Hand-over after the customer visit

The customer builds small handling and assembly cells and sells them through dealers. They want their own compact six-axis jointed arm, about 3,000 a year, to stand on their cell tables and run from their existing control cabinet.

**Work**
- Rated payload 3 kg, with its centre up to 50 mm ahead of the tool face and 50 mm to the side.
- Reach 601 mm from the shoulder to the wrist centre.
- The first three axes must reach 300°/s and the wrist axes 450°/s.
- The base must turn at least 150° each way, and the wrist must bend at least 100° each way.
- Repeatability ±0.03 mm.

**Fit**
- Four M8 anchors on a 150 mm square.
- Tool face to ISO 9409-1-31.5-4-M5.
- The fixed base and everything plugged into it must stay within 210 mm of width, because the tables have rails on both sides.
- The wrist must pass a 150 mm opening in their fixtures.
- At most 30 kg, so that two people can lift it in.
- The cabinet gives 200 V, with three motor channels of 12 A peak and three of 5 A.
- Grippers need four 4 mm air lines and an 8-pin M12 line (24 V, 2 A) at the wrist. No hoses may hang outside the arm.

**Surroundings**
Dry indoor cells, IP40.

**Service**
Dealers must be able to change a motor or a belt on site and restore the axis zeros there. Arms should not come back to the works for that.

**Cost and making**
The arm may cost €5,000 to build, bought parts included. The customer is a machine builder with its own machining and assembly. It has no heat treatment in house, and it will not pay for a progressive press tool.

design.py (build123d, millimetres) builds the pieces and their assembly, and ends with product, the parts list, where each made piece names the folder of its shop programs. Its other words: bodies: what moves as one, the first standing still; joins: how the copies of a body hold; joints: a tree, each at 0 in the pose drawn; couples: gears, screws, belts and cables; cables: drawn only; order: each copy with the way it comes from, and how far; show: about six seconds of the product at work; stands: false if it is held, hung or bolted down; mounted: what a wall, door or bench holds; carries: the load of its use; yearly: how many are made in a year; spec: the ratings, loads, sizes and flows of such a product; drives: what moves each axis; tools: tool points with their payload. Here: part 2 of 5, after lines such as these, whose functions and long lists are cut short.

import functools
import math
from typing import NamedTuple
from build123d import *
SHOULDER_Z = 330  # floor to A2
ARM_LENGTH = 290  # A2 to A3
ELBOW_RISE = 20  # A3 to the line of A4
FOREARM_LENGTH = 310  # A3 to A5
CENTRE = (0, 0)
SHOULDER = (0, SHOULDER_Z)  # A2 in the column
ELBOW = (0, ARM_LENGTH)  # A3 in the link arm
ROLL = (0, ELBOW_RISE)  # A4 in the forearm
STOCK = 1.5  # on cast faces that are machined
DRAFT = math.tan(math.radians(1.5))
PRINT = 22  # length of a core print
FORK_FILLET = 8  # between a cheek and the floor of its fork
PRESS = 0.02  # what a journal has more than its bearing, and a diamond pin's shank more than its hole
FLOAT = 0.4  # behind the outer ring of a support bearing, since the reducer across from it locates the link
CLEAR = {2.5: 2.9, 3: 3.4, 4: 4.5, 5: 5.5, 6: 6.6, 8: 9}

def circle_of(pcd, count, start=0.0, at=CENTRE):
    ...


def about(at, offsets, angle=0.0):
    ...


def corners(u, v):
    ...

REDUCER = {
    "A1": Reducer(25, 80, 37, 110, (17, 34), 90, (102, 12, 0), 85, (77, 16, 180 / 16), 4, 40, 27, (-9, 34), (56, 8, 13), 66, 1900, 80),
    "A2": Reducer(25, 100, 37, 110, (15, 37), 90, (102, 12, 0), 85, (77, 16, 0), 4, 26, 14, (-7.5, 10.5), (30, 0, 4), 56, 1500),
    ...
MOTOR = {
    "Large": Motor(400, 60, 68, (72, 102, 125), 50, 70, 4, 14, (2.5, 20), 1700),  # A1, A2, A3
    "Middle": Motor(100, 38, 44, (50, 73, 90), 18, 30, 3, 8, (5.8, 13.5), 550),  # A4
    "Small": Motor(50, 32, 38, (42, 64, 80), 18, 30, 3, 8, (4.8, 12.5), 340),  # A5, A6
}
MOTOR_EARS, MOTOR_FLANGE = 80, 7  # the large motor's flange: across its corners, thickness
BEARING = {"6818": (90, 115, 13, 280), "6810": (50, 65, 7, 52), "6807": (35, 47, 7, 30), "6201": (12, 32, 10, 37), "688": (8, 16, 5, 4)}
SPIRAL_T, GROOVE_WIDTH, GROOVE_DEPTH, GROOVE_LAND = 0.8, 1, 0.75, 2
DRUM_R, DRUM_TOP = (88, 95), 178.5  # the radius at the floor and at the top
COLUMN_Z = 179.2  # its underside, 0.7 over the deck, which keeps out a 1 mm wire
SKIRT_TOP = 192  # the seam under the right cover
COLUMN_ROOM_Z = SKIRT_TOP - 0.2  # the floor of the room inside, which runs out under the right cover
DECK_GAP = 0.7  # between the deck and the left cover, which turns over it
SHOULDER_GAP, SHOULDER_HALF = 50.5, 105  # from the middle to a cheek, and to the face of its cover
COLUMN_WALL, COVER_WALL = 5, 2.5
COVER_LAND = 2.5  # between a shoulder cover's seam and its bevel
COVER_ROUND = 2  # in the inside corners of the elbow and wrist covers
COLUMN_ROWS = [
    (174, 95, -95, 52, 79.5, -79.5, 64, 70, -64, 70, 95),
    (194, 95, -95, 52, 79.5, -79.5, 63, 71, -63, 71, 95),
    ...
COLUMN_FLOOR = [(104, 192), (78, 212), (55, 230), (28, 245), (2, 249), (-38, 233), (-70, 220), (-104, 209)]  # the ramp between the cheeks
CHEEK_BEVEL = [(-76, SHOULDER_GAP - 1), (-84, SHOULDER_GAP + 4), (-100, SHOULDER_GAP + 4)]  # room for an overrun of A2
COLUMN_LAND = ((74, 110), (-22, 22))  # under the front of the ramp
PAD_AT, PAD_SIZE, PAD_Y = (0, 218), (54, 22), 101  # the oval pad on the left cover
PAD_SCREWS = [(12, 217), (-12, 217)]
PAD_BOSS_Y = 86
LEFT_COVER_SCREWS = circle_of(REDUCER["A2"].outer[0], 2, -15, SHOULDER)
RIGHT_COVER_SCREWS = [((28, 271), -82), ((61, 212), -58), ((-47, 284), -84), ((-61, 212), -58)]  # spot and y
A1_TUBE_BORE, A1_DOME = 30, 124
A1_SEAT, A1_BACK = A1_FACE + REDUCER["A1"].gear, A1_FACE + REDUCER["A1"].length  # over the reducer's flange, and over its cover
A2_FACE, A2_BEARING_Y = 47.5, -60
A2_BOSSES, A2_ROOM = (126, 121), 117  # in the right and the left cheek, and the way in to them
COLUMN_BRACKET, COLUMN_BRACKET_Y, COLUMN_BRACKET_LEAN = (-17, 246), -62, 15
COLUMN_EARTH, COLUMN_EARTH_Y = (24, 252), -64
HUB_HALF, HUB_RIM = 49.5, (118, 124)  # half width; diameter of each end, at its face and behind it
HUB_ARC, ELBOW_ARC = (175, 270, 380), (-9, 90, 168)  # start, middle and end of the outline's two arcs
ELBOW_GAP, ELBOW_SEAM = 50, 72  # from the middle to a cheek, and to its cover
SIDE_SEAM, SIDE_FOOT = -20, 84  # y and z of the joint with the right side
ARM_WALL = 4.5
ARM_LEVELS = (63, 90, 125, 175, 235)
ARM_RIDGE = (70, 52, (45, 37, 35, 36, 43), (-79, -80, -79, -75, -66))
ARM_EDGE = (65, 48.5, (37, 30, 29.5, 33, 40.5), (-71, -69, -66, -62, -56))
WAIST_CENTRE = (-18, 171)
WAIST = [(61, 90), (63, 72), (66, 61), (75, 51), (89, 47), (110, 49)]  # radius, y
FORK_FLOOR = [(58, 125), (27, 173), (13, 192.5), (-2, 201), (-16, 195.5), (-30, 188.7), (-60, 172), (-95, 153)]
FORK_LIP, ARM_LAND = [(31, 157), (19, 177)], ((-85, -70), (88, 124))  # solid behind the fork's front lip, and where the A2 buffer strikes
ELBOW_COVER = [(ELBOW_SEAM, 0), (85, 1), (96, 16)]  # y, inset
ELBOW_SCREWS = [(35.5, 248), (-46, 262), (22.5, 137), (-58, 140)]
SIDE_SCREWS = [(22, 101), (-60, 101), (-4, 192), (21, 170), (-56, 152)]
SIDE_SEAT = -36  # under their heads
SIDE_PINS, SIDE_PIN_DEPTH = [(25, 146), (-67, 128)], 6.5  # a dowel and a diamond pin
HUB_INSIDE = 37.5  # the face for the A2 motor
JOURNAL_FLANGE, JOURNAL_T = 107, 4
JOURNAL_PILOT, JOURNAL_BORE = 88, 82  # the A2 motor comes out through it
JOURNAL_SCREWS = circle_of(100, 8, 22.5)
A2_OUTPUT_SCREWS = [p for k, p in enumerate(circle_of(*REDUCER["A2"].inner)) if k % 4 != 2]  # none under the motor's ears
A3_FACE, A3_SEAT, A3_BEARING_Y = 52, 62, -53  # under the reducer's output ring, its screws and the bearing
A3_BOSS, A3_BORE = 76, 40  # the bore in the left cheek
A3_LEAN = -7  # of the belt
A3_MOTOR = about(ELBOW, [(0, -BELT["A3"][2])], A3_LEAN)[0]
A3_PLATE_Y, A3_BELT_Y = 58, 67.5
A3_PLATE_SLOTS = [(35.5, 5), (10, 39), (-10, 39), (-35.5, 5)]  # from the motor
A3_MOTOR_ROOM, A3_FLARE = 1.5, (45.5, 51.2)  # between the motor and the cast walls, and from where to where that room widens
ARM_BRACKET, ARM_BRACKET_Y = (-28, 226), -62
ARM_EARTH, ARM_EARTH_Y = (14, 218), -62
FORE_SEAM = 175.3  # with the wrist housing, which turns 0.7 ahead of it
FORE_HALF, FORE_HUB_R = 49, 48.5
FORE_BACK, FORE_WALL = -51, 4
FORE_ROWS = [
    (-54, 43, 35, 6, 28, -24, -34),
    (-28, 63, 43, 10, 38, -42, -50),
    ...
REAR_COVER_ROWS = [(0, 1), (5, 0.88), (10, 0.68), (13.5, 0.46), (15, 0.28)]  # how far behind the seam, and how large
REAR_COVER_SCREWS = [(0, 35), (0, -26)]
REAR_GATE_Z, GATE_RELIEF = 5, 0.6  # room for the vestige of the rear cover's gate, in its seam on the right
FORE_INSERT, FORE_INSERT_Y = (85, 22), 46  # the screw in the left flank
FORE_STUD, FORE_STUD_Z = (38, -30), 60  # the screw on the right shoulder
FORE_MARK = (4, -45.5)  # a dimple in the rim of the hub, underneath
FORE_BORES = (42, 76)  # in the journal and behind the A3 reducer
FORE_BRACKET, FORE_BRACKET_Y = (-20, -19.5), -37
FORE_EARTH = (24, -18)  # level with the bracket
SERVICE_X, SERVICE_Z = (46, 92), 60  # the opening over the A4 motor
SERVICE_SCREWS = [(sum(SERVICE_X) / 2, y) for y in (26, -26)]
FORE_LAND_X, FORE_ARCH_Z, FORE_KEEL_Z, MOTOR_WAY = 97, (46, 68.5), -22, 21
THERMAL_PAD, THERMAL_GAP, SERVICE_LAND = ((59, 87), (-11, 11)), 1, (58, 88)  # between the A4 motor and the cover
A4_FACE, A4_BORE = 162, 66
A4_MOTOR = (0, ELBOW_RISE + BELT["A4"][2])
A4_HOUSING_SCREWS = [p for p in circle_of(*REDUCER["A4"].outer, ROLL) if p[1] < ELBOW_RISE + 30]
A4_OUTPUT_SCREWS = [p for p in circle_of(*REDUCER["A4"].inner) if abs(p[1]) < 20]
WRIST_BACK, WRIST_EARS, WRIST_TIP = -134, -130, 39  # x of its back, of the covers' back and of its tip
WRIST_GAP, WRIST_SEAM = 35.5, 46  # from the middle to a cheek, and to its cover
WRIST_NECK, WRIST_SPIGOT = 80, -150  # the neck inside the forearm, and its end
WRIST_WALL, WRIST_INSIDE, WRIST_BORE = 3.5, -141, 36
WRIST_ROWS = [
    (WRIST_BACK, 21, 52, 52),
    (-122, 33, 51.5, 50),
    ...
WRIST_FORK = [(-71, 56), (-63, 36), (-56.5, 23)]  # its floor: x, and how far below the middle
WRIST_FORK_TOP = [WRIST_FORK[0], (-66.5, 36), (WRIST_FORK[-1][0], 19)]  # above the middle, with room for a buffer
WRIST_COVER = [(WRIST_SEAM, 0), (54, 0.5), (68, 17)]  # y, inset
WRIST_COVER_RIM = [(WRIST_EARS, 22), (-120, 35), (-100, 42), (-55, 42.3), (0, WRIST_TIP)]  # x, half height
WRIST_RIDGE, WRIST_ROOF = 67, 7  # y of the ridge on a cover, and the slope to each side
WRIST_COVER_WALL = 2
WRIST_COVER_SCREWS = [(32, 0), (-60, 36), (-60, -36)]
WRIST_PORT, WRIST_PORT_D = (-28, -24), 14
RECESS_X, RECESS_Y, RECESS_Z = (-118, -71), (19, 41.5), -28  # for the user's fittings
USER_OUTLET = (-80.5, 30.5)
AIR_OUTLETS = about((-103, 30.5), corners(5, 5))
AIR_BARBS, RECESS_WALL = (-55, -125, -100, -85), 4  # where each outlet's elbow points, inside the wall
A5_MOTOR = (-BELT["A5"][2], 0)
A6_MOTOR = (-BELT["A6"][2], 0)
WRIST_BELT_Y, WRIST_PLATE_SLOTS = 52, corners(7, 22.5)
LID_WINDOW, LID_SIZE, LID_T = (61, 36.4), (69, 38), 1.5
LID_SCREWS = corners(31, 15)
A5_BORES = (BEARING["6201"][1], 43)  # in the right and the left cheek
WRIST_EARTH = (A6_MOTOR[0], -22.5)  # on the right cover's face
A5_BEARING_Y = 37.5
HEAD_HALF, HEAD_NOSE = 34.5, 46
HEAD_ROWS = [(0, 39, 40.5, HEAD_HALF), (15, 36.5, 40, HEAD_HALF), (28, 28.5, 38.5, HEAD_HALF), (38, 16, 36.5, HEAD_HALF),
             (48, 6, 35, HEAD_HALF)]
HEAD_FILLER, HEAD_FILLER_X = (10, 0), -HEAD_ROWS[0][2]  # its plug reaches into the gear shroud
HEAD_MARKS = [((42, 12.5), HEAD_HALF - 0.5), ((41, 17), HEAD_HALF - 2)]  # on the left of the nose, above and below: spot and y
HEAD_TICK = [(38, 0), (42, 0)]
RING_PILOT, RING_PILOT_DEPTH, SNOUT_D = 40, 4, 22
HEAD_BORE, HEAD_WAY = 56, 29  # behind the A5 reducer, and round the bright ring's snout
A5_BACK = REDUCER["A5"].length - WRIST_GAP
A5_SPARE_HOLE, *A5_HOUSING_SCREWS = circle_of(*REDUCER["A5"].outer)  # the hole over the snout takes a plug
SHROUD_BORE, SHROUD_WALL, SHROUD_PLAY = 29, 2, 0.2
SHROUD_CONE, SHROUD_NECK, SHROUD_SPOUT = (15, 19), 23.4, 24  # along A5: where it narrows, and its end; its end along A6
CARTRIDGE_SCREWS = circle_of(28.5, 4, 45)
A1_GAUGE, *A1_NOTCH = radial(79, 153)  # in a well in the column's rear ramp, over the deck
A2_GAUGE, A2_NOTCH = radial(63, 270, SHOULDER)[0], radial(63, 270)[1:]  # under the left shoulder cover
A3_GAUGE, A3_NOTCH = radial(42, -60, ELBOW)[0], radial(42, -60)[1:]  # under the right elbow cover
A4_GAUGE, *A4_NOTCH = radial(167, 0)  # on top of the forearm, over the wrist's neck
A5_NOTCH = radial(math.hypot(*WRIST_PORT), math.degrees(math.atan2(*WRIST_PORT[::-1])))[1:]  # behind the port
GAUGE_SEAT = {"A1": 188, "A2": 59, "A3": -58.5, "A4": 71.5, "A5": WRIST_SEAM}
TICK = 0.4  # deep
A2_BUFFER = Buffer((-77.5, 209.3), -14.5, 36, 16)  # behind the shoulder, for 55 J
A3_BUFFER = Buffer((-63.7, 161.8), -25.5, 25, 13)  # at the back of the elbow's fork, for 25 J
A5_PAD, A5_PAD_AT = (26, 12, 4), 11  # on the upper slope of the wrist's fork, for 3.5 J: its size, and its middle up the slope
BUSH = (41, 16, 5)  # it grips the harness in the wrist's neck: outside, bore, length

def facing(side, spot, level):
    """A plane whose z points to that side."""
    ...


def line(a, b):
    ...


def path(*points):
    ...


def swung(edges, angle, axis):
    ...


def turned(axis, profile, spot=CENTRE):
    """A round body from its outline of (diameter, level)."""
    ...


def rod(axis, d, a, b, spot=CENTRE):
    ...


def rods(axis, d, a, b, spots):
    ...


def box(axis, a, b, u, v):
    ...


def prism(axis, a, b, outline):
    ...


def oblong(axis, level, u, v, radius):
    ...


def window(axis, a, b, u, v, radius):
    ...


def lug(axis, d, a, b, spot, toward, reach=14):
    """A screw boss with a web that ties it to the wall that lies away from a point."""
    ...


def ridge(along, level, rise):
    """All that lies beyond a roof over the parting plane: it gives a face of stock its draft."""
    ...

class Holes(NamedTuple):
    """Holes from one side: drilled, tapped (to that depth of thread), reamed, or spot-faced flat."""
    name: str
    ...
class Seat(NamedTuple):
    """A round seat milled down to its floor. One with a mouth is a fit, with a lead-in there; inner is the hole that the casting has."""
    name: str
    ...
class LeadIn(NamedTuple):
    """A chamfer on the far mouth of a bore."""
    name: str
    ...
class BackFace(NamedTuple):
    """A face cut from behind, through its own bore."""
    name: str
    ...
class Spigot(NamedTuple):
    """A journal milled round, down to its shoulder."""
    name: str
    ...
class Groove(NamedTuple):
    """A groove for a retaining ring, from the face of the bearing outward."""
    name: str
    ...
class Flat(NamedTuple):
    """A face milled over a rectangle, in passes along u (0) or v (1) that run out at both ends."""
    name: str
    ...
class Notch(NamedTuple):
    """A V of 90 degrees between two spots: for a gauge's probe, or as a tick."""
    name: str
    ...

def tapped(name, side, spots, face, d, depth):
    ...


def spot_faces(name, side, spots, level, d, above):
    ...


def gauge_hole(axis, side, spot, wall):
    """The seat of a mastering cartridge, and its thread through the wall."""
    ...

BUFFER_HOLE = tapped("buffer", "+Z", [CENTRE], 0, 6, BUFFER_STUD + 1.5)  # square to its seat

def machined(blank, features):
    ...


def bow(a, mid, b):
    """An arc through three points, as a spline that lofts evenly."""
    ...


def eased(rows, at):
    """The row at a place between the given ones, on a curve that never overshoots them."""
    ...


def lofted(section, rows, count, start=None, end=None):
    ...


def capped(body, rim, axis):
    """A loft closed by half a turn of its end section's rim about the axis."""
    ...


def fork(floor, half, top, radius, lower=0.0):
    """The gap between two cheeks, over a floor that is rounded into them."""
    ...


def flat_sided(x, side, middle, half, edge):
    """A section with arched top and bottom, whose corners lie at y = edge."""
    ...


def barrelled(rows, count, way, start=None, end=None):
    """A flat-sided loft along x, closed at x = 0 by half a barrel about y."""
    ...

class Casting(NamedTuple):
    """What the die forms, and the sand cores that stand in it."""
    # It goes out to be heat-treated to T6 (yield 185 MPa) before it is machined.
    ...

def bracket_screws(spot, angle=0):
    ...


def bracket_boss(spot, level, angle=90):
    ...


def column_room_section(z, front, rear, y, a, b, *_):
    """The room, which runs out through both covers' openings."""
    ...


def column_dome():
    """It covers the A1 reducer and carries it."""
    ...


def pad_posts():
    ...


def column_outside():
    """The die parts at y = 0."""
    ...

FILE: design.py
def column_core():
    unit, bearing, out = REDUCER["A2"], BEARING["6818"], SHOULDER_HALF + PRINT
    a2_seat = A2_FACE + unit.flange_z[0]
    wide, seat, lid = unit.flange + 2, unit.flange - 2 * STOCK, REDUCER["A1"].cover + 1 - 2 * STOCK
    with BuildPart() as part:
        # the rooms in both cheeks and under the ramp
        add(lofted(column_room_section, COLUMN_ROWS, 14, COLUMN_ROOM_Z, SHOULDER_Z - 14))
        add(rod("Y", A2_ROOM, -out + 2, out - 2, SHOULDER), clean=False)
        add(fork(COLUMN_FLOOR, SHOULDER_GAP + 6, 430, 12, COLUMN_WALL + 1), mode=Mode.SUBTRACT, clean=False)
        add(column_dome(), mode=Mode.SUBTRACT, clean=False)
        # bosses for the A2 reducer and for the bearing across from it
        bosses = [rod("Y", A2_BOSSES[1], 45, a2_seat + 6, SHOULDER), rod("Y", A2_BOSSES[0], -45, A2_BEARING_Y - bearing[2], SHOULDER)]
        add(bosses, mode=Mode.SUBTRACT, clean=False)
        # posts for the covers; bosses for the cable bracket, the earth lug, the two mastering cartridges and the buffer
        add(pad_posts(), mode=Mode.SUBTRACT, clean=False)
        posts = [lug("Y", 12, min(-40, level + 34), level - STOCK, spot, (0, spot[1]), 24) for spot, level in RIGHT_COVER_SCREWS]
        add(posts, mode=Mode.SUBTRACT, clean=False)
        add(bracket_boss(COLUMN_BRACKET, COLUMN_BRACKET_Y, COLUMN_BRACKET_LEAN), mode=Mode.SUBTRACT, clean=False)
        add(rod("Y", 12, -52, COLUMN_EARTH_Y - STOCK, COLUMN_EARTH), mode=Mode.SUBTRACT, clean=False)
        add([rod("Z", 23, COLUMN_Z, 226, A1_GAUGE), rod("Y", 18, 52, GAUGE_SEAT["A2"] + STOCK, A2_GAUGE), A2_BUFFER.boss(24)],
            mode=Mode.SUBTRACT, clean=False)
        # the ramp is solid down to the floor where a forward overrun of A2 ends
        add(window("Z", COLUMN_Z, A1_SEAT + 10, *COLUMN_LAND, 5), mode=Mode.SUBTRACT, clean=False)
        # the pocket for the A1 reducer, and the way for the cables above it
        pocket = [(wide, COLUMN_Z - PRINT), (wide, A1_SEAT - 7), (seat, A1_SEAT - 7), (seat, A1_SEAT - STOCK), (lid, A1_SEAT - STOCK)]
        add(turned("Z", [*pocket, (lid, A1_BACK - STOCK), (A1_TUBE_BORE, A1_BACK - STOCK), (A1_TUBE_BORE, A1_BACK + 9)]), clean=False)
        # the bores along A2
        cast = bearing[1] - 2 * STOCK
        right = [(cast, A2_BEARING_Y - 20), (cast, A2_BEARING_Y - STOCK), (JOURNAL_FLANGE - 1, A2_BEARING_Y - STOCK),
                 (JOURNAL_FLANGE - 1, -40)]
        left = [(unit.body - 2 * STOCK, -40), (unit.body - 2 * STOCK, a2_seat + STOCK), (seat, a2_seat + STOCK), (seat, a2_seat + 12)]
        add(turned("Y", right + left, SHOULDER), clean=False)
    return part.part


@functools.cache
def column_casting():
    well = turned("Z", [(15, GAUGE_SEAT["A1"] + STOCK), (16, 230)], A1_GAUGE)
    bevels = prism("Z", 240, 290, [*CHEEK_BEVEL, *((x, -y) for x, y in CHEEK_BEVEL[::-1])])
    gap = fork(COLUMN_FLOOR, SHOULDER_GAP, 415, FORK_FILLET).fuse(well, bevels, A2_BUFFER.recess())
    return Casting(column_outside(), [gap, column_core()])


def column_features():
    unit, bearing = REDUCER["A2"], BEARING["6818"]
    a2_seat = A2_FACE + unit.flange_z[0]
    mouth = A2_BEARING_Y - bearing[2]
    return [Flat("underside", "-Z", COLUMN_Z, COLUMN_Z - 4, (-100, 118), (-100, 100)),
            Seat("A1 housing seat", "-Z", CENTRE, unit.flange, A1_SEAT, A1_SEAT - 8, A1_TUBE_BORE, A1_SEAT - 7),
            Seat("room for the A1 cover", "-Z", CENTRE, REDUCER["A1"].cover + 1, A1_BACK + 0.1, A1_SEAT - 2, A1_TUBE_BORE),
            tapped("A1 housing", "-Z", circle_of(*unit.outer), A1_SEAT, unit.screw, 9.5),
            Seat("A2 housing face", "+Y", SHOULDER, unit.flange + 1, a2_seat, a2_seat + 7, unit.body - 2 * STOCK),
            Seat("A2 housing pilot", "+Y", SHOULDER, unit.body, SHOULDER_GAP - 0.5, a2_seat + 2, unit.body - 2 * STOCK, a2_seat, "-Y"),
            tapped("A2 housing", "+Y", circle_of(*unit.outer, SHOULDER), a2_seat, unit.screw, a2_seat - SHOULDER_GAP + 1.5),
            spot_faces("left cover posts", "+Y", PAD_SCREWS, PAD_BOSS_Y, 12, 2),
            tapped("left cover", "+Y", PAD_SCREWS, PAD_BOSS_Y, 2.5, 8),
            Seat("A2 bearing seat", "-Y", SHOULDER, bearing[1], A2_BEARING_Y + FLOAT, mouth - 1, JOURNAL_FLANGE - 1, mouth),
            Seat("journal clearance", "-Y", SHOULDER, JOURNAL_FLANGE + 2, 1 - SHOULDER_GAP, A2_BEARING_Y - 1, JOURNAL_FLANGE - 1),
            *(spot_faces("right cover posts", "-Y", [spot], level, 14, 12) for spot, level in RIGHT_COVER_SCREWS),
            *(tapped("right cover", "-Y", [spot], level, 4, 9) for spot, level in RIGHT_COVER_SCREWS),
            tapped("cable bracket", "-Y", bracket_screws(COLUMN_BRACKET, COLUMN_BRACKET_LEAN), COLUMN_BRACKET_Y, 3, 7.5),
            spot_faces("earth lug seat", "-Y", [COLUMN_EARTH], COLUMN_EARTH_Y, 14, 2),
            tapped("earth lug", "-Y", [COLUMN_EARTH], COLUMN_EARTH_Y, 4, 8),
            *gauge_hole("A1", "+Z", A1_GAUGE, GAUGE_SEAT["A1"] - COLUMN_Z),
            *gauge_hole("A2", "+Y", A2_GAUGE, GAUGE_SEAT["A2"] - SHOULDER_GAP)]


def make_column():
    with BuildPart() as part:
        add(machined(column_casting().blank(), column_features()))
        add([A2_BUFFER.frame * hole for hole in BUFFER_HOLE.solids()], mode=Mode.SUBTRACT, clean=False)
    return part.part


# ======================================================================== link arm
def polar(r, angle, y, z=0):
    return Vector(r * math.cos(math.radians(angle)), y, z + r * math.sin(math.radians(angle)))


def arm_outline(y, wall):
    """The link arm from the side: an arc round each axis, and a curve between them in front and behind."""
    f = abs(y) / ELBOW_SEAM
    hub, elbow = (a + (b - a) * f - wall for a, b in zip(ARM_RIDGE[:2], ARM_EDGE[:2]))
    front, rear = ([(a + (b - a) * f + way * wall, y, z) for a, b, z in zip(ARM_RIDGE[k], ARM_EDGE[k], ARM_LEVELS)]
                   for k, way in ((2, -1), (3, 1)))
    top = [polar(elbow, a, y, ARM_LENGTH) for a in ELBOW_ARC]
    low = [polar(hub, a, y) for a in HUB_ARC]
    return Wire([Edge.make_spline([low[2], *front, top[0]], [polar(1, HUB_ARC[2] + 90, 0), polar(1, ELBOW_ARC[0] + 90, 0)]),
                 Edge.make_three_point_arc(*top),
                 Edge.make_spline([top[2], *rear[::-1], low[0]], [polar(1, ELBOW_ARC[2] + 90, 0), polar(1, HUB_ARC[0] + 105, 0)]),
                 Edge.make_three_point_arc(*low)])


def arm_body(half, wall=0.0):
    """The link arm with its ridge, and with its waist cut from both sides; with a wall, the room in it."""
    x, z = WAIST_CENTRE
    with BuildPart() as part:
        add(Solid.make_loft([arm_outline(y, wall) for y in (-half, 0, half)], ruled=True))
        for side in (1, -1):
            rim = [(x + r - wall, side * (y - wall), z) for r, y in WAIST]
            beyond = path(rim[-1], (x + 270, rim[-1][1], z), (x + 270, side * 120, z), (rim[0][0], side * 120, z), rim[0])
            waist = swung([Edge.make_spline(rim, [(0.1, -side, 0), (1, 0, 0)]), *beyond], 180, Axis((x, 0, z), (0, 1, 0)))
            add(waist, mode=Mode.SUBTRACT, clean=False)
    return part.part


def arm_outside():
    (edge, middle), face = HUB_RIM, HUB_HALF + STOCK
    with BuildPart() as part:
        add(arm_body(ELBOW_SEAM + STOCK))
        add(turned("Y", [(edge, -face), (middle, -44), (middle, 44), (edge, face)]), clean=False)
    return part.part


def arm_core():
    bearing, motor, seam = BEARING["6810"], MOTOR["Large"], ELBOW_SEAM + STOCK
    posts = about(A3_MOTOR, A3_PLATE_SLOTS, A3_LEAN)
    with BuildPart() as part:
        add(arm_body(seam + PRINT, ARM_WALL))
        add(fork([(x - 1.5 * (x > 20), z) for x, z in FORK_FLOOR], ELBOW_GAP + 5, 380, 11, ARM_WALL + 0.5), mode=Mode.SUBTRACT, clean=False)
        # bosses for the A2 motor, the journal, the A3 reducer and the A3 bearing
        bosses = [rod("Y", 96, HUB_INSIDE - STOCK, 60), rod("Y", JOURNAL_FLANGE + 4, 10 - HUB_HALF, -60),
                  rod("Y", A3_BOSS, 45, A3_SEAT + STOCK, ELBOW), rod("Y", A3_BOSS, -45, A3_BEARING_Y - bearing[2], ELBOW)]
        add(bosses, mode=Mode.SUBTRACT, clean=False)
        # lugs for the covers
        lugs = [lug("Y", 11, side * 52, side * seam, spot, (-15, spot[1]), 12) for spot in ELBOW_SCREWS for side in (1, -1)]
        add(lugs, mode=Mode.SUBTRACT, clean=False)
        # lugs for the screws and dowels of the right side
        lugs = [lug("Y", 13, -4, SIDE_SEAT - STOCK if z > 110 else -60, (x, z), A3_MOTOR if z > 180 else (A3_MOTOR[0], z), 21)
                for x, z in SIDE_SCREWS]
        add(lugs, mode=Mode.SUBTRACT, clean=False)
        add([lug("Y", 10, -8, -32, spot, (-20, spot[1]), 12) for spot in SIDE_PINS], mode=Mode.SUBTRACT, clean=False)
        # posts for the A3 motor plate, and the boss for the cable bracket
        add([lug("Y", 10.4, 44, A3_PLATE_Y - 1.5, spot, A3_MOTOR, 14) for spot in posts], mode=Mode.SUBTRACT, clean=False)
        add(rods("Y", 9.6, 50, A3_PLATE_Y + STOCK, posts), mode=Mode.SUBTRACT, clean=False)
        add(bracket_boss(ARM_BRACKET, ARM_BRACKET_Y), mode=Mode.SUBTRACT, clean=False)
        # bosses for the earth lugs and the mastering cartridge
        add([rod("Y", 12, -52, ARM_EARTH_Y - STOCK, ARM_EARTH), rod("Y", 17, -52, GAUGE_SEAT["A3"] - STOCK, A3_GAUGE)], mode=Mode.SUBTRACT,
            clean=False)
        # the end stops: a boss for the A3 buffer, a land for the A2 buffer, and the fork's lip, which ends both axes in front
        add([A3_BUFFER.boss(15), window("Y", SIDE_SEAM + 3, -SIDE_SEAM, *ARM_LAND, 4), *rods("Y", 16, SIDE_SEAM + 3, 40, FORK_LIP)],
            mode=Mode.SUBTRACT, clean=False)
        # room round the A3 motor, which widens toward its ears and their screws
        half, back, front = motor.frame / 2 + A3_MOTOR_ROOM, A3_PLATE_Y - motor.lengths[0] - A3_MOTOR_ROOM, A3_PLATE_Y + 2
        stator, ears = motor.round + 2 * A3_MOTOR_ROOM, MOTOR_EARS + 2 * A3_MOTOR_ROOM
        room = turned("Y", [(stator, back), (stator, A3_FLARE[0]), (ears, A3_FLARE[1]), (ears, front)], A3_MOTOR)
        add(room & prism("Y", back, front, about(A3_MOTOR, corners(half, half), A3_LEAN)), clean=False)
        # the bores along A2 and along A3
        journal = JOURNAL_PILOT - 2 * STOCK
        pilot = motor.pilot - 2 * STOCK
        seat = bearing[1] - 2 * STOCK
        add(turned("Y", [(journal, -HUB_HALF - PRINT), (journal, 0), (pilot, 0), (pilot, HUB_HALF + PRINT)]), clean=False)
        add(turned("Y", [(seat, -70), (seat, -40), (A3_BORE, -40), (A3_BORE, 70)], ELBOW), clean=False)
    return part.part


@functools.cache
def arm_whole():
    """The link arm and its side before they are parted."""
    return Casting(arm_outside(), [fork(FORK_FLOOR, ELBOW_GAP, 365, FORK_FILLET) + A3_BUFFER.recess(), arm_core()])


def side_block(y, near, far):
    """All that lies to the right of y, above a drafted floor."""
    return prism("X", -120, 120, [(y, near), (-120, far), (-120, 400), (y, 400)])


@functools.cache
def link_arm_casting():
    whole = arm_whole()
    return Casting(whole.outside - side_block(SIDE_SEAM - STOCK, SIDE_FOOT + STOCK + 1, SIDE_FOOT + STOCK - 1.5), whole.cores)


@functools.cache
def arm_side_casting():
    whole = arm_whole()
    return Casting(whole.outside & side_block(SIDE_SEAM + STOCK, SIDE_FOOT - STOCK, SIDE_FOOT - STOCK + 2.5), whole.cores)


def link_arm_features():
    a2 = REDUCER["A2"]
    a3 = REDUCER["A3"]
    motor = MOTOR["Large"]
    posts = about(A3_MOTOR, A3_PLATE_SLOTS, A3_LEAN)
    return [Flat("left cover face", "+Y", ELBOW_SEAM, ELBOW_SEAM + 2, (-72, 56), (102, 345), 1),
            Seat("hub face", "+Y", CENTRE, HUB_RIM[1], HUB_HALF, HUB_HALF + 2, motor.pilot - 3),
            Seat("A2 output seat", "+Y", CENTRE, a2.ring, A2_FACE, HUB_HALF + 1, motor.pilot - 3, HUB_HALF),
            Seat("A2 motor pilot", "+Y", CENTRE, motor.pilot, HUB_INSIDE - 2, A2_FACE + 1, motor.pilot - 3, A2_FACE),
            Notch("A2 mastering notch", "+Y", A2_NOTCH, HUB_HALF - 0.5),
            Holes("A2 output screws", "+Y", A2_OUTPUT_SCREWS, A2_FACE, CLEAR[a2.screw], 13),
            tapped("A2 motor", "+Y", circle_of(motor.pcd, 4, 45), A2_FACE, motor.screw, 13),
            Seat("A3 screw face", "+Y", ELBOW, A3_BOSS + 2, A3_SEAT, A3_SEAT + 2, A3_BORE),
            Holes("A3 output screws", "+Y", circle_of(*a3.inner, ELBOW), A3_SEAT, CLEAR[a3.screw], 13),
            spot_faces("motor plate posts", "+Y", posts, A3_PLATE_Y, 11, 2),
            tapped("motor plate", "+Y", posts, A3_PLATE_Y, 4, 7.5),
            tapped("left cover", "+Y", ELBOW_SCREWS, ELBOW_SEAM, 3, 8),
            Flat("joint face", "-Y", SIDE_SEAM, -50, (-84, 46), (SIDE_FOOT, 215)),
            Seat("journal face", "-Y", CENTRE, HUB_RIM[1], -HUB_HALF, -HUB_HALF - 2, JOURNAL_PILOT - 3),
            Seat("journal pilot", "-Y", CENTRE, JOURNAL_PILOT, 11 - HUB_HALF, -HUB_HALF - 1, JOURNAL_PILOT - 3, -HUB_HALF),
            Seat("A2 motor face", "-Y", CENTRE, JOURNAL_PILOT - 0.5, HUB_INSIDE, HUB_INSIDE - 2, motor.pilot),
            LeadIn("A2 motor pilot", "-Y", CENTRE, motor.pilot, HUB_INSIDE),
            Seat("A3 output seat", "-Y", ELBOW, a3.ring, A3_FACE, ELBOW_GAP - 1, A3_BORE, ELBOW_GAP),
            tapped("journal", "-Y", JOURNAL_SCREWS, -HUB_HALF, 3, 7),
            tapped("side", "-Y", SIDE_SCREWS, SIDE_SEAM, 5, 10.5),
            Holes("side dowels", "-Y", SIDE_PINS, SIDE_SEAM, 4, SIDE_PIN_DEPTH, "ream")]


def make_link_arm():
    with BuildPart() as part:
        add(machined(link_arm_casting().blank(), link_arm_features()))
        add([A3_BUFFER.frame * hole for hole in BUFFER_HOLE.solids()], mode=Mode.SUBTRACT, clean=False)
    return part.part


def arm_side_features():
    bearing = BEARING["6810"]
    mouth = A3_BEARING_Y - bearing[2]
    return [Flat("joint face", "+Y", SIDE_SEAM, SIDE_SEAM + 2, (-84, 46), (70, 215)),
            Flat("lower edge", "+Y", -56, SIDE_SEAM, (-84, 46), (SIDE_FOOT - 15.6, SIDE_FOOT + 0.4)),
            Holes("dowels", "+Y", SIDE_PINS, SIDE_SEAM, 4, SIDE_PIN_DEPTH, "ream"),
            Holes("screws", "+Y", SIDE_SCREWS, SIDE_SEAM, CLEAR[5], SIDE_SEAM - SIDE_SEAT + 0.5),
            Flat("right cover face", "-Y", -ELBOW_SEAM, -ELBOW_SEAM - 2, (-72, 56), (102, 345), 1),
            Seat("A3 bearing seat", "-Y", ELBOW, bearing[1], 0.5 - ELBOW_GAP, mouth - 1, bearing[1] - 2 * STOCK, mouth, "+Y"),
            spot_faces("screw seats", "-Y", SIDE_SCREWS, SIDE_SEAT, 10, ELBOW_SEAM + SIDE_SEAT + 1),
            tapped("right cover", "-Y", ELBOW_SCREWS, -ELBOW_SEAM, 3, 8),
            tapped("cable bracket", "-Y", bracket_screws(ARM_BRACKET, 90), ARM_BRACKET_Y, 3, 7.5),
            spot_faces("earth lug seat", "-Y", [ARM_EARTH], ARM_EARTH_Y, 14, 2),
            tapped("earth lugs", "-Y", [ARM_EARTH], ARM_EARTH_Y, 4, 7),
            *gauge_hole("A3", "-Y", A3_GAUGE, -GAUGE_SEAT["A3"] - ELBOW_GAP)]


def make_arm_side():
    return machined(arm_side_casting().blank(), arm_side_features())


# ======================================================================== forearm
def forearm_section(x, top, half, level, y, z, bottom, wall=0.0):
    top, half, y, z, bottom = top - wall, half - wall, y - 0.8 * wall, z + 0.8 * wall, bottom + wall
    dome = [(x, half * math.cos(a), level + (top - level) * math.sin(a)) for a in (math.pi * k / 8 for k in range(9))]
    flank = Edge.make_tangent_arc(dome[0], (0, 0, -1), (x, y, z)) @ 0.5
    return Wire([Edge.make_spline([(x, y, z), flank, *dome, (x, -flank.Y, flank.Z), (x, -y, z)]),
                 bow((x, -y, z), (x, 0, bottom), (x, y, z))])

A3_GROOVE = Groove("ring groove", "-Y", CENTRE, BEARING["6810"][0], A3_BEARING_Y - BEARING["6810"][2])
FORE_JOURNAL_END = A3_GROOVE.level - GROOVE_WIDTH - GROOVE_LAND


def forearm_skin():
    return lofted(forearm_section, FORE_ROWS, 12)


def forearm_outside():
    """The die parts at y = 0."""
    hub = 2 * FORE_HUB_R
    journal = [(53.5, FORE_JOURNAL_END - STOCK), (54.5, -FORE_HALF)]
    with BuildPart() as part:
        add(forearm_skin())
        # stock on both ends
        add([ridge("Z", FORE_BACK - STOCK - 1, -1), ridge("Z", FORE_SEAM + STOCK + 1, 1)], mode=Mode.SUBTRACT, clean=False)
        add(turned("Y", [*journal, (hub, -FORE_HALF), (hub + 2, -20), (hub + 2, 20), (hub, FORE_HALF + STOCK)]), clean=False)
    return part.part


def forearm_core():
    a3, a4, hub = REDUCER["A3"], REDUCER["A4"], 2 * FORE_HUB_R
    a3_back, a4_back = A3_FACE - a3.gear, A4_FACE - a4.gear
    stations = (-73, -62, -51, -39, -26, *range(-10, 200, 20), 197)
    with BuildPart() as part:
        # the room from end to end, with a thicker wall behind the elbow
        sections = [forearm_section(x, *eased(FORE_ROWS, min(max(x, FORE_BACK), FORE_SEAM))[1:], FORE_WALL + 1.5 * (x < -10))
                    for x in stations]
        add(Solid.make_loft(sections))
        # the two ends of the hub
        add([rod("Y", hub + 1, a3_back - 7, 60), rod("Y", hub - 3, -FORE_HALF + 7, -60)], mode=Mode.SUBTRACT, clean=False)
        add(rod("Y", hub - 11, -FORE_HALF + 6.5, 0), clean=False)
        # the bulkhead for the A4 reducer with its arch and its keel, and a way through them for the motor
        foot, crown = FORE_ARCH_Z
        lands = [box("X", FORE_LAND_X, a4_back - 4, (-55, 55), levels) for levels in ((foot, 80), (-40, FORE_KEEL_Z))]
        way = window("X", SERVICE_X[0], A4_FACE, (-MOTOR_WAY, MOTOR_WAY), (ELBOW_RISE, crown), 5)
        add(rod("X", 120, a4_back - 8, a4_back + 4, ROLL).fuse(*lands) - way, mode=Mode.SUBTRACT, clean=False)
        # lugs for the rear cover; bosses for the two screws outside and the mastering cartridge
        add([lug("X", 7, FORE_BACK - STOCK, FORE_BACK + 12, spot, (0, 5), 22) for spot in REAR_COVER_SCREWS], mode=Mode.SUBTRACT,
            clean=False)
        add([rod("Y", 14, 36, 55, FORE_INSERT), rod("Z", 14, FORE_STUD_Z - 9, 80, FORE_STUD), rod("Z", 14, GAUGE_SEAT["A4"] - 7, 80, A4_GAUGE)],
            mode=Mode.SUBTRACT, clean=False)
        # bosses for the cable bracket and the earth lugs
        x, z = FORE_BRACKET
        add([window("Y", -45, FORE_BRACKET_Y, (x - 12, x + 12), (z - 6, z + 6), 5), rod("Y", 12, -45, FORE_BRACKET_Y + STOCK, FORE_EARTH)],
            mode=Mode.SUBTRACT, clean=False)
        # the opening over the A4 motor, and lugs for its cover
        add([lug("Z", 9, SERVICE_Z - 12, 80, spot, (spot[0], 0), 16) for spot in SERVICE_SCREWS], mode=Mode.SUBTRACT, clean=False)
        add(box("Z", SERVICE_Z + STOCK, 92, (SERVICE_X[0] + STOCK, SERVICE_X[1] - STOCK), (-44, 44)), clean=False)
        # the bores along A3 and along A4
        right, left, seat = FORE_BORES[0] - 2 * STOCK, FORE_BORES[1], a3.flange - 2 * STOCK
        journal = [(right, FORE_JOURNAL_END - STOCK - PRINT + 6), (right, 0)]
        add(turned("Y", [*journal, (left, 0), (left, a3_back + STOCK), (seat, a3_back + STOCK), (seat, FORE_HALF + PRINT)]), clean=False)
        seat = a4.flange - 2 * STOCK
        add(turned("X", [(A4_BORE, a4_back - 12), (A4_BORE, a4_back + STOCK), (seat, a4_back + STOCK), (seat, a4_back + 8)], ROLL),
            clean=False)
    return part.part


@functools.cache
def forearm_casting():
    return Casting(forearm_outside(), [forearm_core()])


def forearm_features():
    a3, a4, bearing = REDUCER["A3"], REDUCER["A4"], BEARING["6810"]
    a3_back, a4_back, end = A3_FACE - a3.gear, A4_FACE - a4.gear, FORE_JOURNAL_END
    return [Seat("hub face", "+Y", CENTRE, 100, FORE_HALF, FORE_HALF + 2, 80),
            Seat("A3 housing seat", "+Y", CENTRE, a3.flange, a3_back, FORE_HALF + 1, FORE_BORES[1], FORE_HALF),
            tapped("A3 housing", "+Y", circle_of(*a3.outer), a3_back, a3.screw, 8),
            spot_faces("insert seat", "+Y", [FORE_INSERT], FORE_INSERT_Y, 10, 3),
            tapped("insert", "+Y", [FORE_INSERT], FORE_INSERT_Y, 5, 7),
            Seat("journal end", "-Y", CENTRE, 60, end, end - 2, 37),
            Spigot("A3 journal", "-Y", CENTRE, bearing[0] + PRESS, A3_BEARING_Y, end, 62),
            A3_GROOVE,
            Notch("A3 mastering notch", "-Y", A3_NOTCH, -FORE_HALF),
            Seat("cable way", "-Y", CENTRE, FORE_BORES[0], FORE_BRACKET_Y + 1, end - 1, FORE_BORES[0] - 2 * STOCK, end),
            tapped("cable bracket", "+Y", bracket_screws(FORE_BRACKET), FORE_BRACKET_Y, 3, 7.5),
            spot_faces("earth lug seat", "+Y", [FORE_EARTH], FORE_BRACKET_Y, 14, 2),
            tapped("earth lugs", "+Y", [FORE_EARTH], FORE_BRACKET_Y, 4, 7),
            Flat("service cover face", "+Z", SERVICE_Z, 76, SERVICE_X, (-38, 38), 1),
            tapped("service cover", "+Z", SERVICE_SCREWS, SERVICE_Z, 3, 7),
            Flat("roll seam", "+X", FORE_SEAM, FORE_SEAM + 3, (-56, 56), (-36, 76)),
            Seat("A4 housing seat", "+X", ROLL, a4.flange, a4_back, a4_back + 5, A4_BORE, a4_back + 4),
            tapped("A4 housing", "+X", A4_HOUSING_SCREWS, a4_back, a4.screw, 9),
            Flat("rear cover face", "-X", FORE_BACK, FORE_BACK - 3, (-42, 42), (-42, 52)),
            Flat("relief for the cover's gate", "-X", FORE_BACK + GATE_RELIEF, FORE_BACK, (-42, -26), (REAR_GATE_Z - 4, REAR_GATE_Z + 4)),
            tapped("rear cover", "-X", REAR_COVER_SCREWS, FORE_BACK, 3, 8),
            spot_faces("screw seat", "+Z", [FORE_STUD], FORE_STUD_Z, 12, 12),
            tapped("screw", "+Z", [FORE_STUD], FORE_STUD_Z, 6, 11),
            Holes("mark", "-Z", [FORE_MARK], -FORE_HUB_R, 3, 1),
            *gauge_hole("A4", "+Z", A4_GAUGE, 7)]


def make_forearm():
    return machined(forearm_casting().blank(), forearm_features())


# ======================================================================== wrist housing
def wrist_gap(half, back=0.0):
    floor = [(x - back, z) for x, z in WRIST_FORK_TOP] + [(x - back, -z) for x, z in WRIST_FORK[::-1]]
    return prism("Y", -half, half, [*floor, (60, floor[-1][1]), (60, floor[0][1])])


def a5_lands():
    """Where the bright ring meets the upper and the lower slope of the fork."""
    upper, lower = (Pos(x0, 0, z0) * Rot(0, 90 - math.degrees(math.atan2(x0 - x1, z1 - z0)), 0) * Pos(-A5_PAD_AT, 0, 0)
                    for _, (x1, z1), (x0, z0) in (WRIST_FORK_TOP, WRIST_FORK))
    return upper, Rot(180, 0, 0) * lower


def wrist_outside():
    """The die parts at y = 0."""
    with BuildPart() as part:
        add(barrelled(WRIST_ROWS, 12, 1, WRIST_BACK - 3))
        add(ridge("Z", WRIST_BACK - STOCK - 1, -1), mode=Mode.SUBTRACT, clean=False)
        # the neck that reaches into the forearm
        add(rod("X", WRIST_NECK + 2 * STOCK, WRIST_SPIGOT - 4, WRIST_BACK + 2), clean=False)
        add(ridge("Z", WRIST_SPIGOT - STOCK - 1, -1), mode=Mode.SUBTRACT, clean=False)
    return part.part


def wrist_room_section(x, side, middle, _):
    return flat_sided(x, side + 1 - WRIST_WALL * (x > -128), middle - WRIST_WALL, 40, 40)


def wrist_core():
    seat = REDUCER["A4"].ring - 2 * STOCK
    inside = WRIST_INSIDE + STOCK
    out = WRIST_SEAM + STOCK + PRINT
    with BuildPart() as part:
        # the room for the two motors, and the bore through the neck
        add(lofted(wrist_room_section, WRIST_ROWS, 5, -126, -50))
        neck = [(seat, WRIST_SPIGOT - PRINT), (seat, WRIST_SPIGOT + 0.5), (WRIST_BORE, WRIST_SPIGOT + 0.5), (WRIST_BORE, inside)]
        add(turned("X", [*neck, (68, inside), (76, -122)]), clean=False)
        # walls round the fork and the recess
        add(wrist_gap(60, WRIST_WALL), mode=Mode.SUBTRACT, clean=False)
        add(window("Z", RECESS_Z + RECESS_WALL, -72, (RECESS_X[0] - 4, RECESS_X[1] + 15), (RECESS_Y[0] - 4, 60), 8), mode=Mode.SUBTRACT,
            clean=False)
        # the wall is thicker where an overrun of A5 ends
        lands = [seat * box("Z", -6, -1, (-9, 7), (-A5_PAD[0] / 2, A5_PAD[0] / 2)) for seat in a5_lands()]
        add(lands, mode=Mode.SUBTRACT, clean=False)
        # lugs for the covers and the lid
        lugs = [lug("Y", 9, side * 36, side * 50, spot, (spot[0] + 12, 0), 14) for spot in WRIST_COVER_SCREWS[1:] for side in (1, -1)]
        add(lugs, mode=Mode.SUBTRACT, clean=False)
        add([lug("X", 8, -50, -63.5, spot, CENTRE, 12) for spot in LID_SCREWS], mode=Mode.SUBTRACT, clean=False)
        # windows for the motors in both sides, and for a driver under the lid
        add(window("Y", -out, out, (A6_MOTOR[0] - 17, A5_MOTOR[0] + 17.2), (-17.5, 17.5), 5), clean=False)
        # across from each motor, room to reach its plug
        add([window("Y", side * 30, side * (out - 2), (x - 11, x + 11), (0, 30), 5) for side, (x, _) in ((1, A5_MOTOR), (-1, A6_MOTOR))],
            clean=False)
        add(rod("X", LID_WINDOW[0], -70, -50) & box("X", -75, -45, (-40, 40), (-LID_WINDOW[1] / 2, LID_WINDOW[1] / 2)), clean=False)
    return part.part


def wrist_fork_core():
    """The gap of the fork, less a pad for the A5 reducer, and the bores along A5."""
    (right, left), seat, out = A5_BORES, BEARING["6807"][1] - 2 * STOCK, WRIST_SEAM + STOCK + PRINT
    bores = [(right - 2 * STOCK, -out), (right - 2 * STOCK, 0), (left, 0), (left, A5_BEARING_Y + STOCK), (seat, A5_BEARING_Y + STOCK), (seat, out)]
    return wrist_gap(WRIST_GAP) - rod("Y", 53, -40, STOCK - WRIST_GAP) + turned("Y", bores)


@functools.cache
def wrist_casting():
    recess = window("Z", RECESS_Z - STOCK, -72, RECESS_X, RECESS_Y, 5)
    return Casting(wrist_outside(), [wrist_fork_core(), wrist_core(), recess])


def wrist_features():
    a4, a5, bearing, wall = REDUCER["A4"], REDUCER["A5"], BEARING["6807"], WRIST_SEAM - WRIST_GAP
    over = ((WRIST_EARS, 44), (-48, 48), 1)
    return [Flat("left cover face", "+Y", WRIST_SEAM, 52, *over),
            Seat("A5 bearing seat", "+Y", CENTRE, bearing[1], A5_BEARING_Y - FLOAT, WRIST_SEAM + 1, A5_BORES[1], WRIST_SEAM),
            tapped("A6 motor plate", "+Y", about(A6_MOTOR, WRIST_PLATE_SLOTS), WRIST_SEAM, 3, 7.5),
            tapped("left cover", "+Y", WRIST_COVER_SCREWS, WRIST_SEAM, 3, 7),
            gauge_hole("A5", "+Y", WRIST_PORT, wall)[1],
            Flat("right cover face", "-Y", -WRIST_SEAM, -52, *over),
            Seat("A5 shaft bearing seat", "-Y", CENTRE, A5_BORES[0], STOCK + 0.5 - WRIST_GAP, -WRIST_SEAM - 1, A5_BORES[0] - 2 * STOCK, -WRIST_SEAM, "+Y"),
            BackFace("A5 output face", "-Y", CENTRE, 55, -WRIST_GAP, A5_BORES[0]),
            Holes("A5 output screws", "-Y", circle_of(*a5.inner), -WRIST_SEAM, CLEAR[a5.screw], wall + 1),
            tapped("A5 motor plate", "-Y", about(A5_MOTOR, WRIST_PLATE_SLOTS), -WRIST_SEAM, 3, 7.5),
            tapped("right cover", "-Y", WRIST_COVER_SCREWS, -WRIST_SEAM, 3, 7),
            tapped("earth lug", "-Y", [WRIST_EARTH], -WRIST_SEAM, 4, 8),
            Seat("neck's end", "-X", CENTRE, 88, WRIST_SPIGOT, WRIST_SPIGOT - 3, 55),
            Spigot("neck", "-X", CENTRE, WRIST_NECK, WRIST_BACK, WRIST_SPIGOT, 114),
            Seat("A4 output seat", "-X", CENTRE, a4.ring, A4_FACE - FOREARM_LENGTH, WRIST_SPIGOT - 1, WRIST_BORE, WRIST_SPIGOT),
            Seat("cable bush seat", "-X", CENTRE, BUSH[0] - 1, A4_FACE - FOREARM_LENGTH + BUSH[2], WRIST_SPIGOT, WRIST_BORE),
            Notch("A4 mastering notch", "+Z", [(x - FOREARM_LENGTH, y) for x, y in A4_NOTCH], WRIST_NECK / 2),
            BackFace("A4 screw face", "-X", CENTRE, 62, WRIST_INSIDE, WRIST_BORE),
            Holes("A4 output screws", "-X", A4_OUTPUT_SCREWS, A4_FACE - FOREARM_LENGTH, CLEAR[a4.screw], 8),
            spot_faces("socket seat", "-Z", [USER_OUTLET], RECESS_Z, 17, 2),
            spot_faces("fitting seats", "-Z", AIR_OUTLETS, RECESS_Z, 11, 2),
            tapped("user socket", "-Z", [USER_OUTLET], RECESS_Z, 12, 6),
            Holes("air fittings", "-Z", AIR_OUTLETS, RECESS_Z, 5.2, RECESS_WALL + 1),
            tapped("lid", "+X", LID_SCREWS, WRIST_FORK[-1][0], 3, 8)]


def make_wrist_housing():
    return machined(wrist_casting().blank(), wrist_features())


# ======================================================================== head
def head_outside():
    """The die parts at y = 0."""
    with BuildPart() as part:
        add(barrelled(HEAD_ROWS, 7, -1, end=HEAD_NOSE + 3))
        add(ridge("Z", HEAD_NOSE + STOCK + 0.8, 1), mode=Mode.SUBTRACT, clean=False)
        # a pad for the bevel cartridge
        add(turned("Y", [(42, HEAD_HALF - 2), (40, HEAD_HALF + STOCK)]), clean=False)
    return part.part


def head_core():
    unit, floor = REDUCER["A5"], HEAD_NOSE - RING_PILOT_DEPTH + STOCK
    back = A5_BACK
    seat = unit.flange - 2 * STOCK
    bore = SNOUT_D - 2 * STOCK
    pilot = RING_PILOT - 2 * STOCK
    with BuildPart() as part:
        # along A5: the reducer's pocket, the room for the mitre gears and the cartridge's bore
        pocket = [(seat, -HEAD_HALF - PRINT), (seat, back - STOCK), (HEAD_BORE, back - STOCK), (HEAD_BORE, back + 10)]
        room = [(68, back + 14), (68, 26), (62, 29), (44, 29), (38, 24)]
        add(turned("Y", [*pocket, *room, (bore, 24), (bore, HEAD_HALF + PRINT)]))
        # along A6: the way for the bright ring's snout, and its pilot
        add(turned("X", [(HEAD_WAY, 20), (HEAD_WAY, floor), (pilot, floor), (pilot, HEAD_NOSE + PRINT)]), clean=False)
        # a slot from that way to the pocket, where only a feather edge would stand
        add(rod("Y", seat - 1, pocket[1][1] - 1, 0) & box("X", 20, floor, (back - 5, 0), (-SNOUT_D / 2, SNOUT_D / 2)), clean=False)
    return part.part


@functools.cache
def head_casting():
    return Casting(head_outside(), [head_core()])


def head_features():
    a5, a6 = REDUCER["A5"], REDUCER["A6"]
    return [Seat("A5 housing seat", "-Y", CENTRE, a5.flange, A5_BACK, -HEAD_HALF - 1, HEAD_BORE, -HEAD_HALF),
            tapped("A5 housing", "-Y", A5_HOUSING_SCREWS, A5_BACK, a5.screw, 7),
            Seat("cartridge face", "+Y", CENTRE, 44, HEAD_HALF, HEAD_HALF + 2, SNOUT_D - 3),
            Seat("cartridge bore", "+Y", CENTRE, SNOUT_D, 23, HEAD_HALF + 1, SNOUT_D - 3, HEAD_HALF, "-Y"),
            tapped("cartridge", "+Y", CARTRIDGE_SCREWS, HEAD_HALF, 3, 8.5),
            *(Holes("marks", "+Y", [(x, z), (x, -z)], y, 2, 1, above=2) for (x, z), y in HEAD_MARKS),
            Notch("tick", "+Y", HEAD_TICK, HEAD_HALF, TICK),
            Notch("A5 mastering notch", "+Y", A5_NOTCH, HEAD_HALF),
            Flat("nose", "+X", HEAD_NOSE, HEAD_NOSE + 3, (-38, 38), (-38, 38)),
            Seat("ring pilot", "+X", CENTRE, RING_PILOT, HEAD_NOSE - RING_PILOT_DEPTH, HEAD_NOSE + 1, HEAD_WAY, HEAD_NOSE),
            tapped("ring", "+X", circle_of(*a6.outer), HEAD_NOSE, 3, 7),
            tapped("filler plug", "-X", [HEAD_FILLER], HEAD_FILLER_X, 6, 9)]


def make_head():
    return machined(head_casting().blank(), head_features())


# ======================================================================== covers
class CoverScrew(NamedTuple):
    """A recessed screw of a cover: where its boss ends, and where its head sits."""
    spot: tuple
    thread: float
    foot: float
    seat: float

    @property
    def recess(self):
        return {2.5: 5.2, 3: 6.6, 4: 8.4}[self.thread]

    def boss(self, axis, top, wall):
        """Wide round the recess, slim below it, both tapered."""
        s = math.copysign(1, top - self.foot)
        wide = self.recess + 2 * wall
        under = self.seat - s * 2.5
        slim = CLEAR[self.thread] + 2 * wall + 0.6
        stem = [(slim, self.foot), (slim + 2 * DRAFT * abs(under - self.foot), under)] if abs(self.seat - self.foot) > 6 else []
        return turned(axis, [*stem, (wide, under if stem else self.foot), (wide + 2 * DRAFT * abs(top - under), top)], self.spot)

    def hole(self, axis, top):
        s, d = math.copysign(1, top - self.foot), CLEAR[self.thread]
        return turned(axis,
                      [(d, self.foot - s), (d + DRAFT * abs(self.seat - self.foot + s), self.seat), (self.recess, self.seat),
                       (self.recess + DRAFT * abs(top - self.seat), top)],
                      self.spot)


SHOULDER_SCREWS = {1: [CoverScrew(spot, 4, A2_FACE + REDUCER["A2"].length, 93.5) for spot in LEFT_COVER_SCREWS]
                   + [CoverScrew(spot, 2.5, PAD_BOSS_Y, 95) for spot in PAD_SCREWS],
                   -1: [CoverScrew(spot, 4, -level, 3 - level) for spot, level in RIGHT_COVER_SCREWS]}


def shoulder_rim(row, wall, sink):
    z, front, rear, y, a, b, cx, cy, dx, dy, side = row
    if wall:
        lean = wall * math.hypot(1, (cy - y) / (a - cx))
        return [(a - wall - 1.6, y - sink, z), (a - wall - 2.4, y + COVER_LAND - lean + 2, z), (cx - wall / 4, cy - wall * 1.1, z),
                (0, side - wall * 1.1, z), (dx + wall / 4, dy - wall * 1.1, z), (b + wall + 2.4, y + COVER_LAND - lean + 2, z),
                (b + wall + 1.6, y - sink, z)]
    slope = 2 * COVER_LAND / y
    return [(a, y, z), (a - slope * (front - a), y + COVER_LAND, z), (cx, cy, z), (0, side, z), (dx, dy, z),
            (b - slope * (rear - b), y + COVER_LAND, z), (b, y, z)]


def shoulder_body(start, wall=0.0, sink=3.0):
    """The left shoulder cover as a solid body; with a wall, the room in it."""
    def section(*row):
        p = shoulder_rim(row, wall, sink)
        return Wire([*path(*p[:3]), bow(*p[2:5]), *path(*p[4:], p[0])])
    return capped(lofted(section, COLUMN_ROWS, 16, start), path(*shoulder_rim(COLUMN_ROWS[-1], wall, sink)[:3]),
                  Axis((0, 0, SHOULDER_Z), (0, -1, 0)))


def oval_pad(y0, y1, less):
    x, z = PAD_SIZE[0] / 2 - less, PAD_SIZE[1] / 2 - less
    return Solid.make_loft([Wire.make_ellipse(x - k, z - k, facing("+Y", PAD_AT, y)) for y, k in ((y0, 0), (y1, 1.5))])


def shoulder_cover(side):
    low, screws = DRUM_TOP + DECK_GAP if side > 0 else SKIRT_TOP + 0.3, SHOULDER_SCREWS[side]
    with BuildPart() as part:
        add(shoulder_body(COLUMN_ROWS[0][0]))
        if side > 0:
            add(oval_pad(88, PAD_Y, 0), clean=False)
        add(shoulder_body(COLUMN_ROWS[0][0] - 1, COVER_WALL), mode=Mode.SUBTRACT, clean=False)
        add(box("Z", 160, low, (-99, 99), (40, 110)), mode=Mode.SUBTRACT, clean=False)
        if side > 0:
            add(oval_pad(87, PAD_Y - COVER_WALL, COVER_WALL), mode=Mode.SUBTRACT, clean=False)
            add(prism("Z", COLUMN_Z + 3, COLUMN_Z + 14, [(0.4, 94.4), (0.8, 96), (-0.8, 96), (-0.4, 94.4)]), mode=Mode.SUBTRACT,
                clean=False)  # mastering tick
        inside = shoulder_body(COLUMN_ROWS[0][0], COVER_WALL / 2, 18)
        add([screw.boss("Y", 112, 1.8) & (inside if screw.thread > 3 else box("Y", 80, PAD_Y - 1, (-30, 30), (200, 240)))
             for screw in screws],
            clean=False)
        add([screw.hole("Y", 112) for screw in screws], mode=Mode.SUBTRACT, clean=False)
        if side < 0:
            mirror(about=Plane.XZ, mode=Mode.REPLACE)
    return part.part


def make_left_shoulder_cover():
    return shoulder_cover(1)


def make_right_shoulder_cover():
    return shoulder_cover(-1)


ELBOW_COVER_SCREWS = [CoverScrew(spot, 3, ELBOW_SEAM, ELBOW_SEAM + 3) for spot in ELBOW_SCREWS]


def elbow_body(wall=0.0):
    """The left elbow cover as a solid body; with a wall, the room in it."""
    _, r, front, rear = ARM_EDGE
    x, z = WAIST_CENTRE
    outlines = []
    for (y, inset), (down, more) in zip(ELBOW_COVER, ((1, 1), (0.5, 1), (1, 0.3))):
        end = WAIST[1][0] - 0.35 * inset - 0.06 * (y - ELBOW_SEAM) - wall * (0.6 + 0.4 * more)
        y, inset = y - down * wall, inset + more * wall
        top = [polar(r - inset, a, y, ARM_LENGTH) for a in ELBOW_ARC]
        low = [Vector(u, y, z - math.sqrt(end ** 2 - (u - x) ** 2)) for u in (rear[2] + inset, x, front[2] - inset)]
        sides = [(edge[3] + way * inset, y, ARM_LEVELS[3]) for edge, way in ((front, -1), (rear, 1))]
        outlines.append(Wire([bow(low[2], sides[0], top[0]), bow(*top), bow(top[2], sides[1], low[0]), bow(*low)]))
    return Solid.make_loft(outlines, ruled=True)


def cover(outside, room, screws, axis, top, wall):
    """A cover: its outside less its room, with a boss and a recess for each screw."""
    with BuildPart() as hollow:
        add(room)
        add([screw.boss(axis, top, wall) for screw in screws], mode=Mode.SUBTRACT, clean=False)
    with BuildPart() as part:
        add(outside)
        add(hollow.part, mode=Mode.SUBTRACT, clean=False)
        add([screw.hole(axis, top) for screw in screws], mode=Mode.SUBTRACT, clean=False)
    return part.part


def rounded_room(room, seam):
    """The room in a side cover, with every corner rounded but its open rim."""
    with BuildPart() as part:
        add(room)
        fillet([edge for edge in part.edges() if edge.bounding_box().max.Y > seam], COVER_ROUND)
    return part.part


def make_left_elbow_cover():
    return cover(elbow_body(), rounded_room(elbow_body(COVER_WALL), ELBOW_SEAM), ELBOW_COVER_SCREWS, "Y", 100, 1.8)


def make_right_elbow_cover():
    with BuildPart() as part:
        add(mirror(make_left_elbow_cover(), Plane.XZ, mode=Mode.PRIVATE))
    return part.part


WRIST_SCREWS = [CoverScrew(spot, 3, WRIST_SEAM, WRIST_SEAM + 4) for spot in WRIST_COVER_SCREWS]


def wrist_body(wall=0.0):
    """The left wrist cover as a solid body; with a wall, the room in it."""
    outlines = []
    for (y, inset), (down, more) in zip(WRIST_COVER, ((1, 1), (0.5, 1), (0.5, 1))):
        y, back, inset = y - down * wall, WRIST_EARS + 0.3 + 0.6 * inset + wall, inset + more * wall
        rim = [(back * x / WRIST_EARS, y, h - inset * (0.7 if x == WRIST_EARS else 1)) for x, h in WRIST_COVER_RIM]
        low = [(x, y, -z) for x, _, z in rim]
        outlines.append(Wire([bow(*rim[:3]), bow(*rim[2:]), bow(rim[4], (WRIST_TIP - inset, y, 0), low[4]), bow(*low[:1:-1]),
                              bow(*low[2::-1]), line(low[0], rim[0])]))
    crest, eaves = WRIST_RIDGE - wall, WRIST_RIDGE - wall - 60 * math.tan(math.radians(WRIST_ROOF))
    return Solid.make_loft(outlines, ruled=True) & prism("X", -150, 60, [(crest, 0), (eaves, 60), (0, 60), (0, -60), (eaves, -60)])


class Port(NamedTuple):
    """A sleeve through a cover down to the casting: it lets a gauge reach a mastering cartridge, and keeps fingers off the belt."""
    spot: tuple
    d: float
    foot: float

    def boss(self, axis, top, wall):
        return turned(axis, [(self.d + 2 * wall - 0.8, self.foot), (self.d + 2 * wall + 0.5, top)], self.spot)

    def hole(self, axis, top):
        return turned(axis, [(self.d - 0.8, self.foot - 1), (self.d + 0.4, top)], self.spot)


GAUGE_PORT = Port(WRIST_PORT, WRIST_PORT_D, WRIST_SEAM)


def wrist_cover(*ports):
    return cover(wrist_body(), rounded_room(wrist_body(WRIST_COVER_WALL), WRIST_SEAM), [*WRIST_SCREWS, *ports], "Y", 72, 1.5)


def make_left_wrist_cover():
    return wrist_cover(GAUGE_PORT)


def make_right_wrist_cover():
    with BuildPart() as part:
        add(mirror(wrist_cover(), Plane.XZ, mode=Mode.PRIVATE))
    return part.part


REAR_SCREWS = [CoverScrew(spot, 3, FORE_BACK, FORE_BACK - 2.5) for spot in REAR_COVER_SCREWS]


def rear_body(wall=0.0):
    """The rear cover as a solid body; with a wall, the room in it."""
    _, top, half, level, y, z, bottom = eased(FORE_ROWS, FORE_BACK)

    def section(behind, size):
        size *= 1 - wall * 1.3 / half
        x = FORE_BACK + wall / 2 - behind * (1 - wall / 2 / REAR_COVER_ROWS[-1][0])
        return forearm_section(x, level + (top - level) * size, half * size, level, y * size, level + (z - level) * size,
                               level + (bottom - level) * size)
    return Solid.make_loft([section(*row) for row in REAR_COVER_ROWS])


def make_rear_cover():
    return cover(rear_body(), rear_body(COVER_WALL), REAR_SCREWS, "X", FORE_BACK - 20, 1.5)


SERVICE_COVER_SCREWS = [CoverScrew(spot, 3, SERVICE_Z, SERVICE_Z + 2.5) for spot in SERVICE_SCREWS]
SERVICE_PLAY = 0.3


def service_room(wall):
    return lofted(functools.partial(forearm_section, wall=wall), FORE_ROWS, 7, SERVICE_X[0] - 35, SERVICE_X[1] + 35)


A4_MOTOR_TOP = A4_MOTOR[1] + MOTOR["Middle"].frame / 2


def service_land():
    """Under the crown of the cover: it draws the A4 motor's heat off through a pad."""
    (a, b), half = SERVICE_LAND, THERMAL_PAD[1][1] + 1
    return Solid.make_loft([oblong("Z", A4_MOTOR_TOP + THERMAL_GAP + up, (a - more, b + more), (-half - more, half + more), 3)
                            for up, more in ((0, 0), (8, 1))])


def make_service_cover():  # flush in the top of the forearm, over the A4 motor
    arch = forearm_skin() & box("Z", SERVICE_Z, 90, (SERVICE_X[0] + SERVICE_PLAY, SERVICE_X[1] - SERVICE_PLAY), (-60, 60))
    return cover(arch, service_room(COVER_WALL) - service_land(), SERVICE_COVER_SCREWS, "Z", 80, 1.5)


SHROUD_RIM, SHROUD_FIT = A5_BACK + 0.1, SNOUT_D + SHROUD_PLAY


def shroud_room(wall=0.0):
    """Along A5, from the back of the reducer, which closes it, to the snout of the bevel cartridge."""
    (low, high), bore = SHROUD_CONE, SHROUD_BORE + 2 * wall
    return turned("Z", [(bore + 1, SHROUD_RIM), (bore, low + 0.4 * wall), (SHROUD_FIT + 2 * wall + 0.1, high + 0.4 * wall),
                        (SHROUD_FIT + 2 * wall, SHROUD_NECK)])
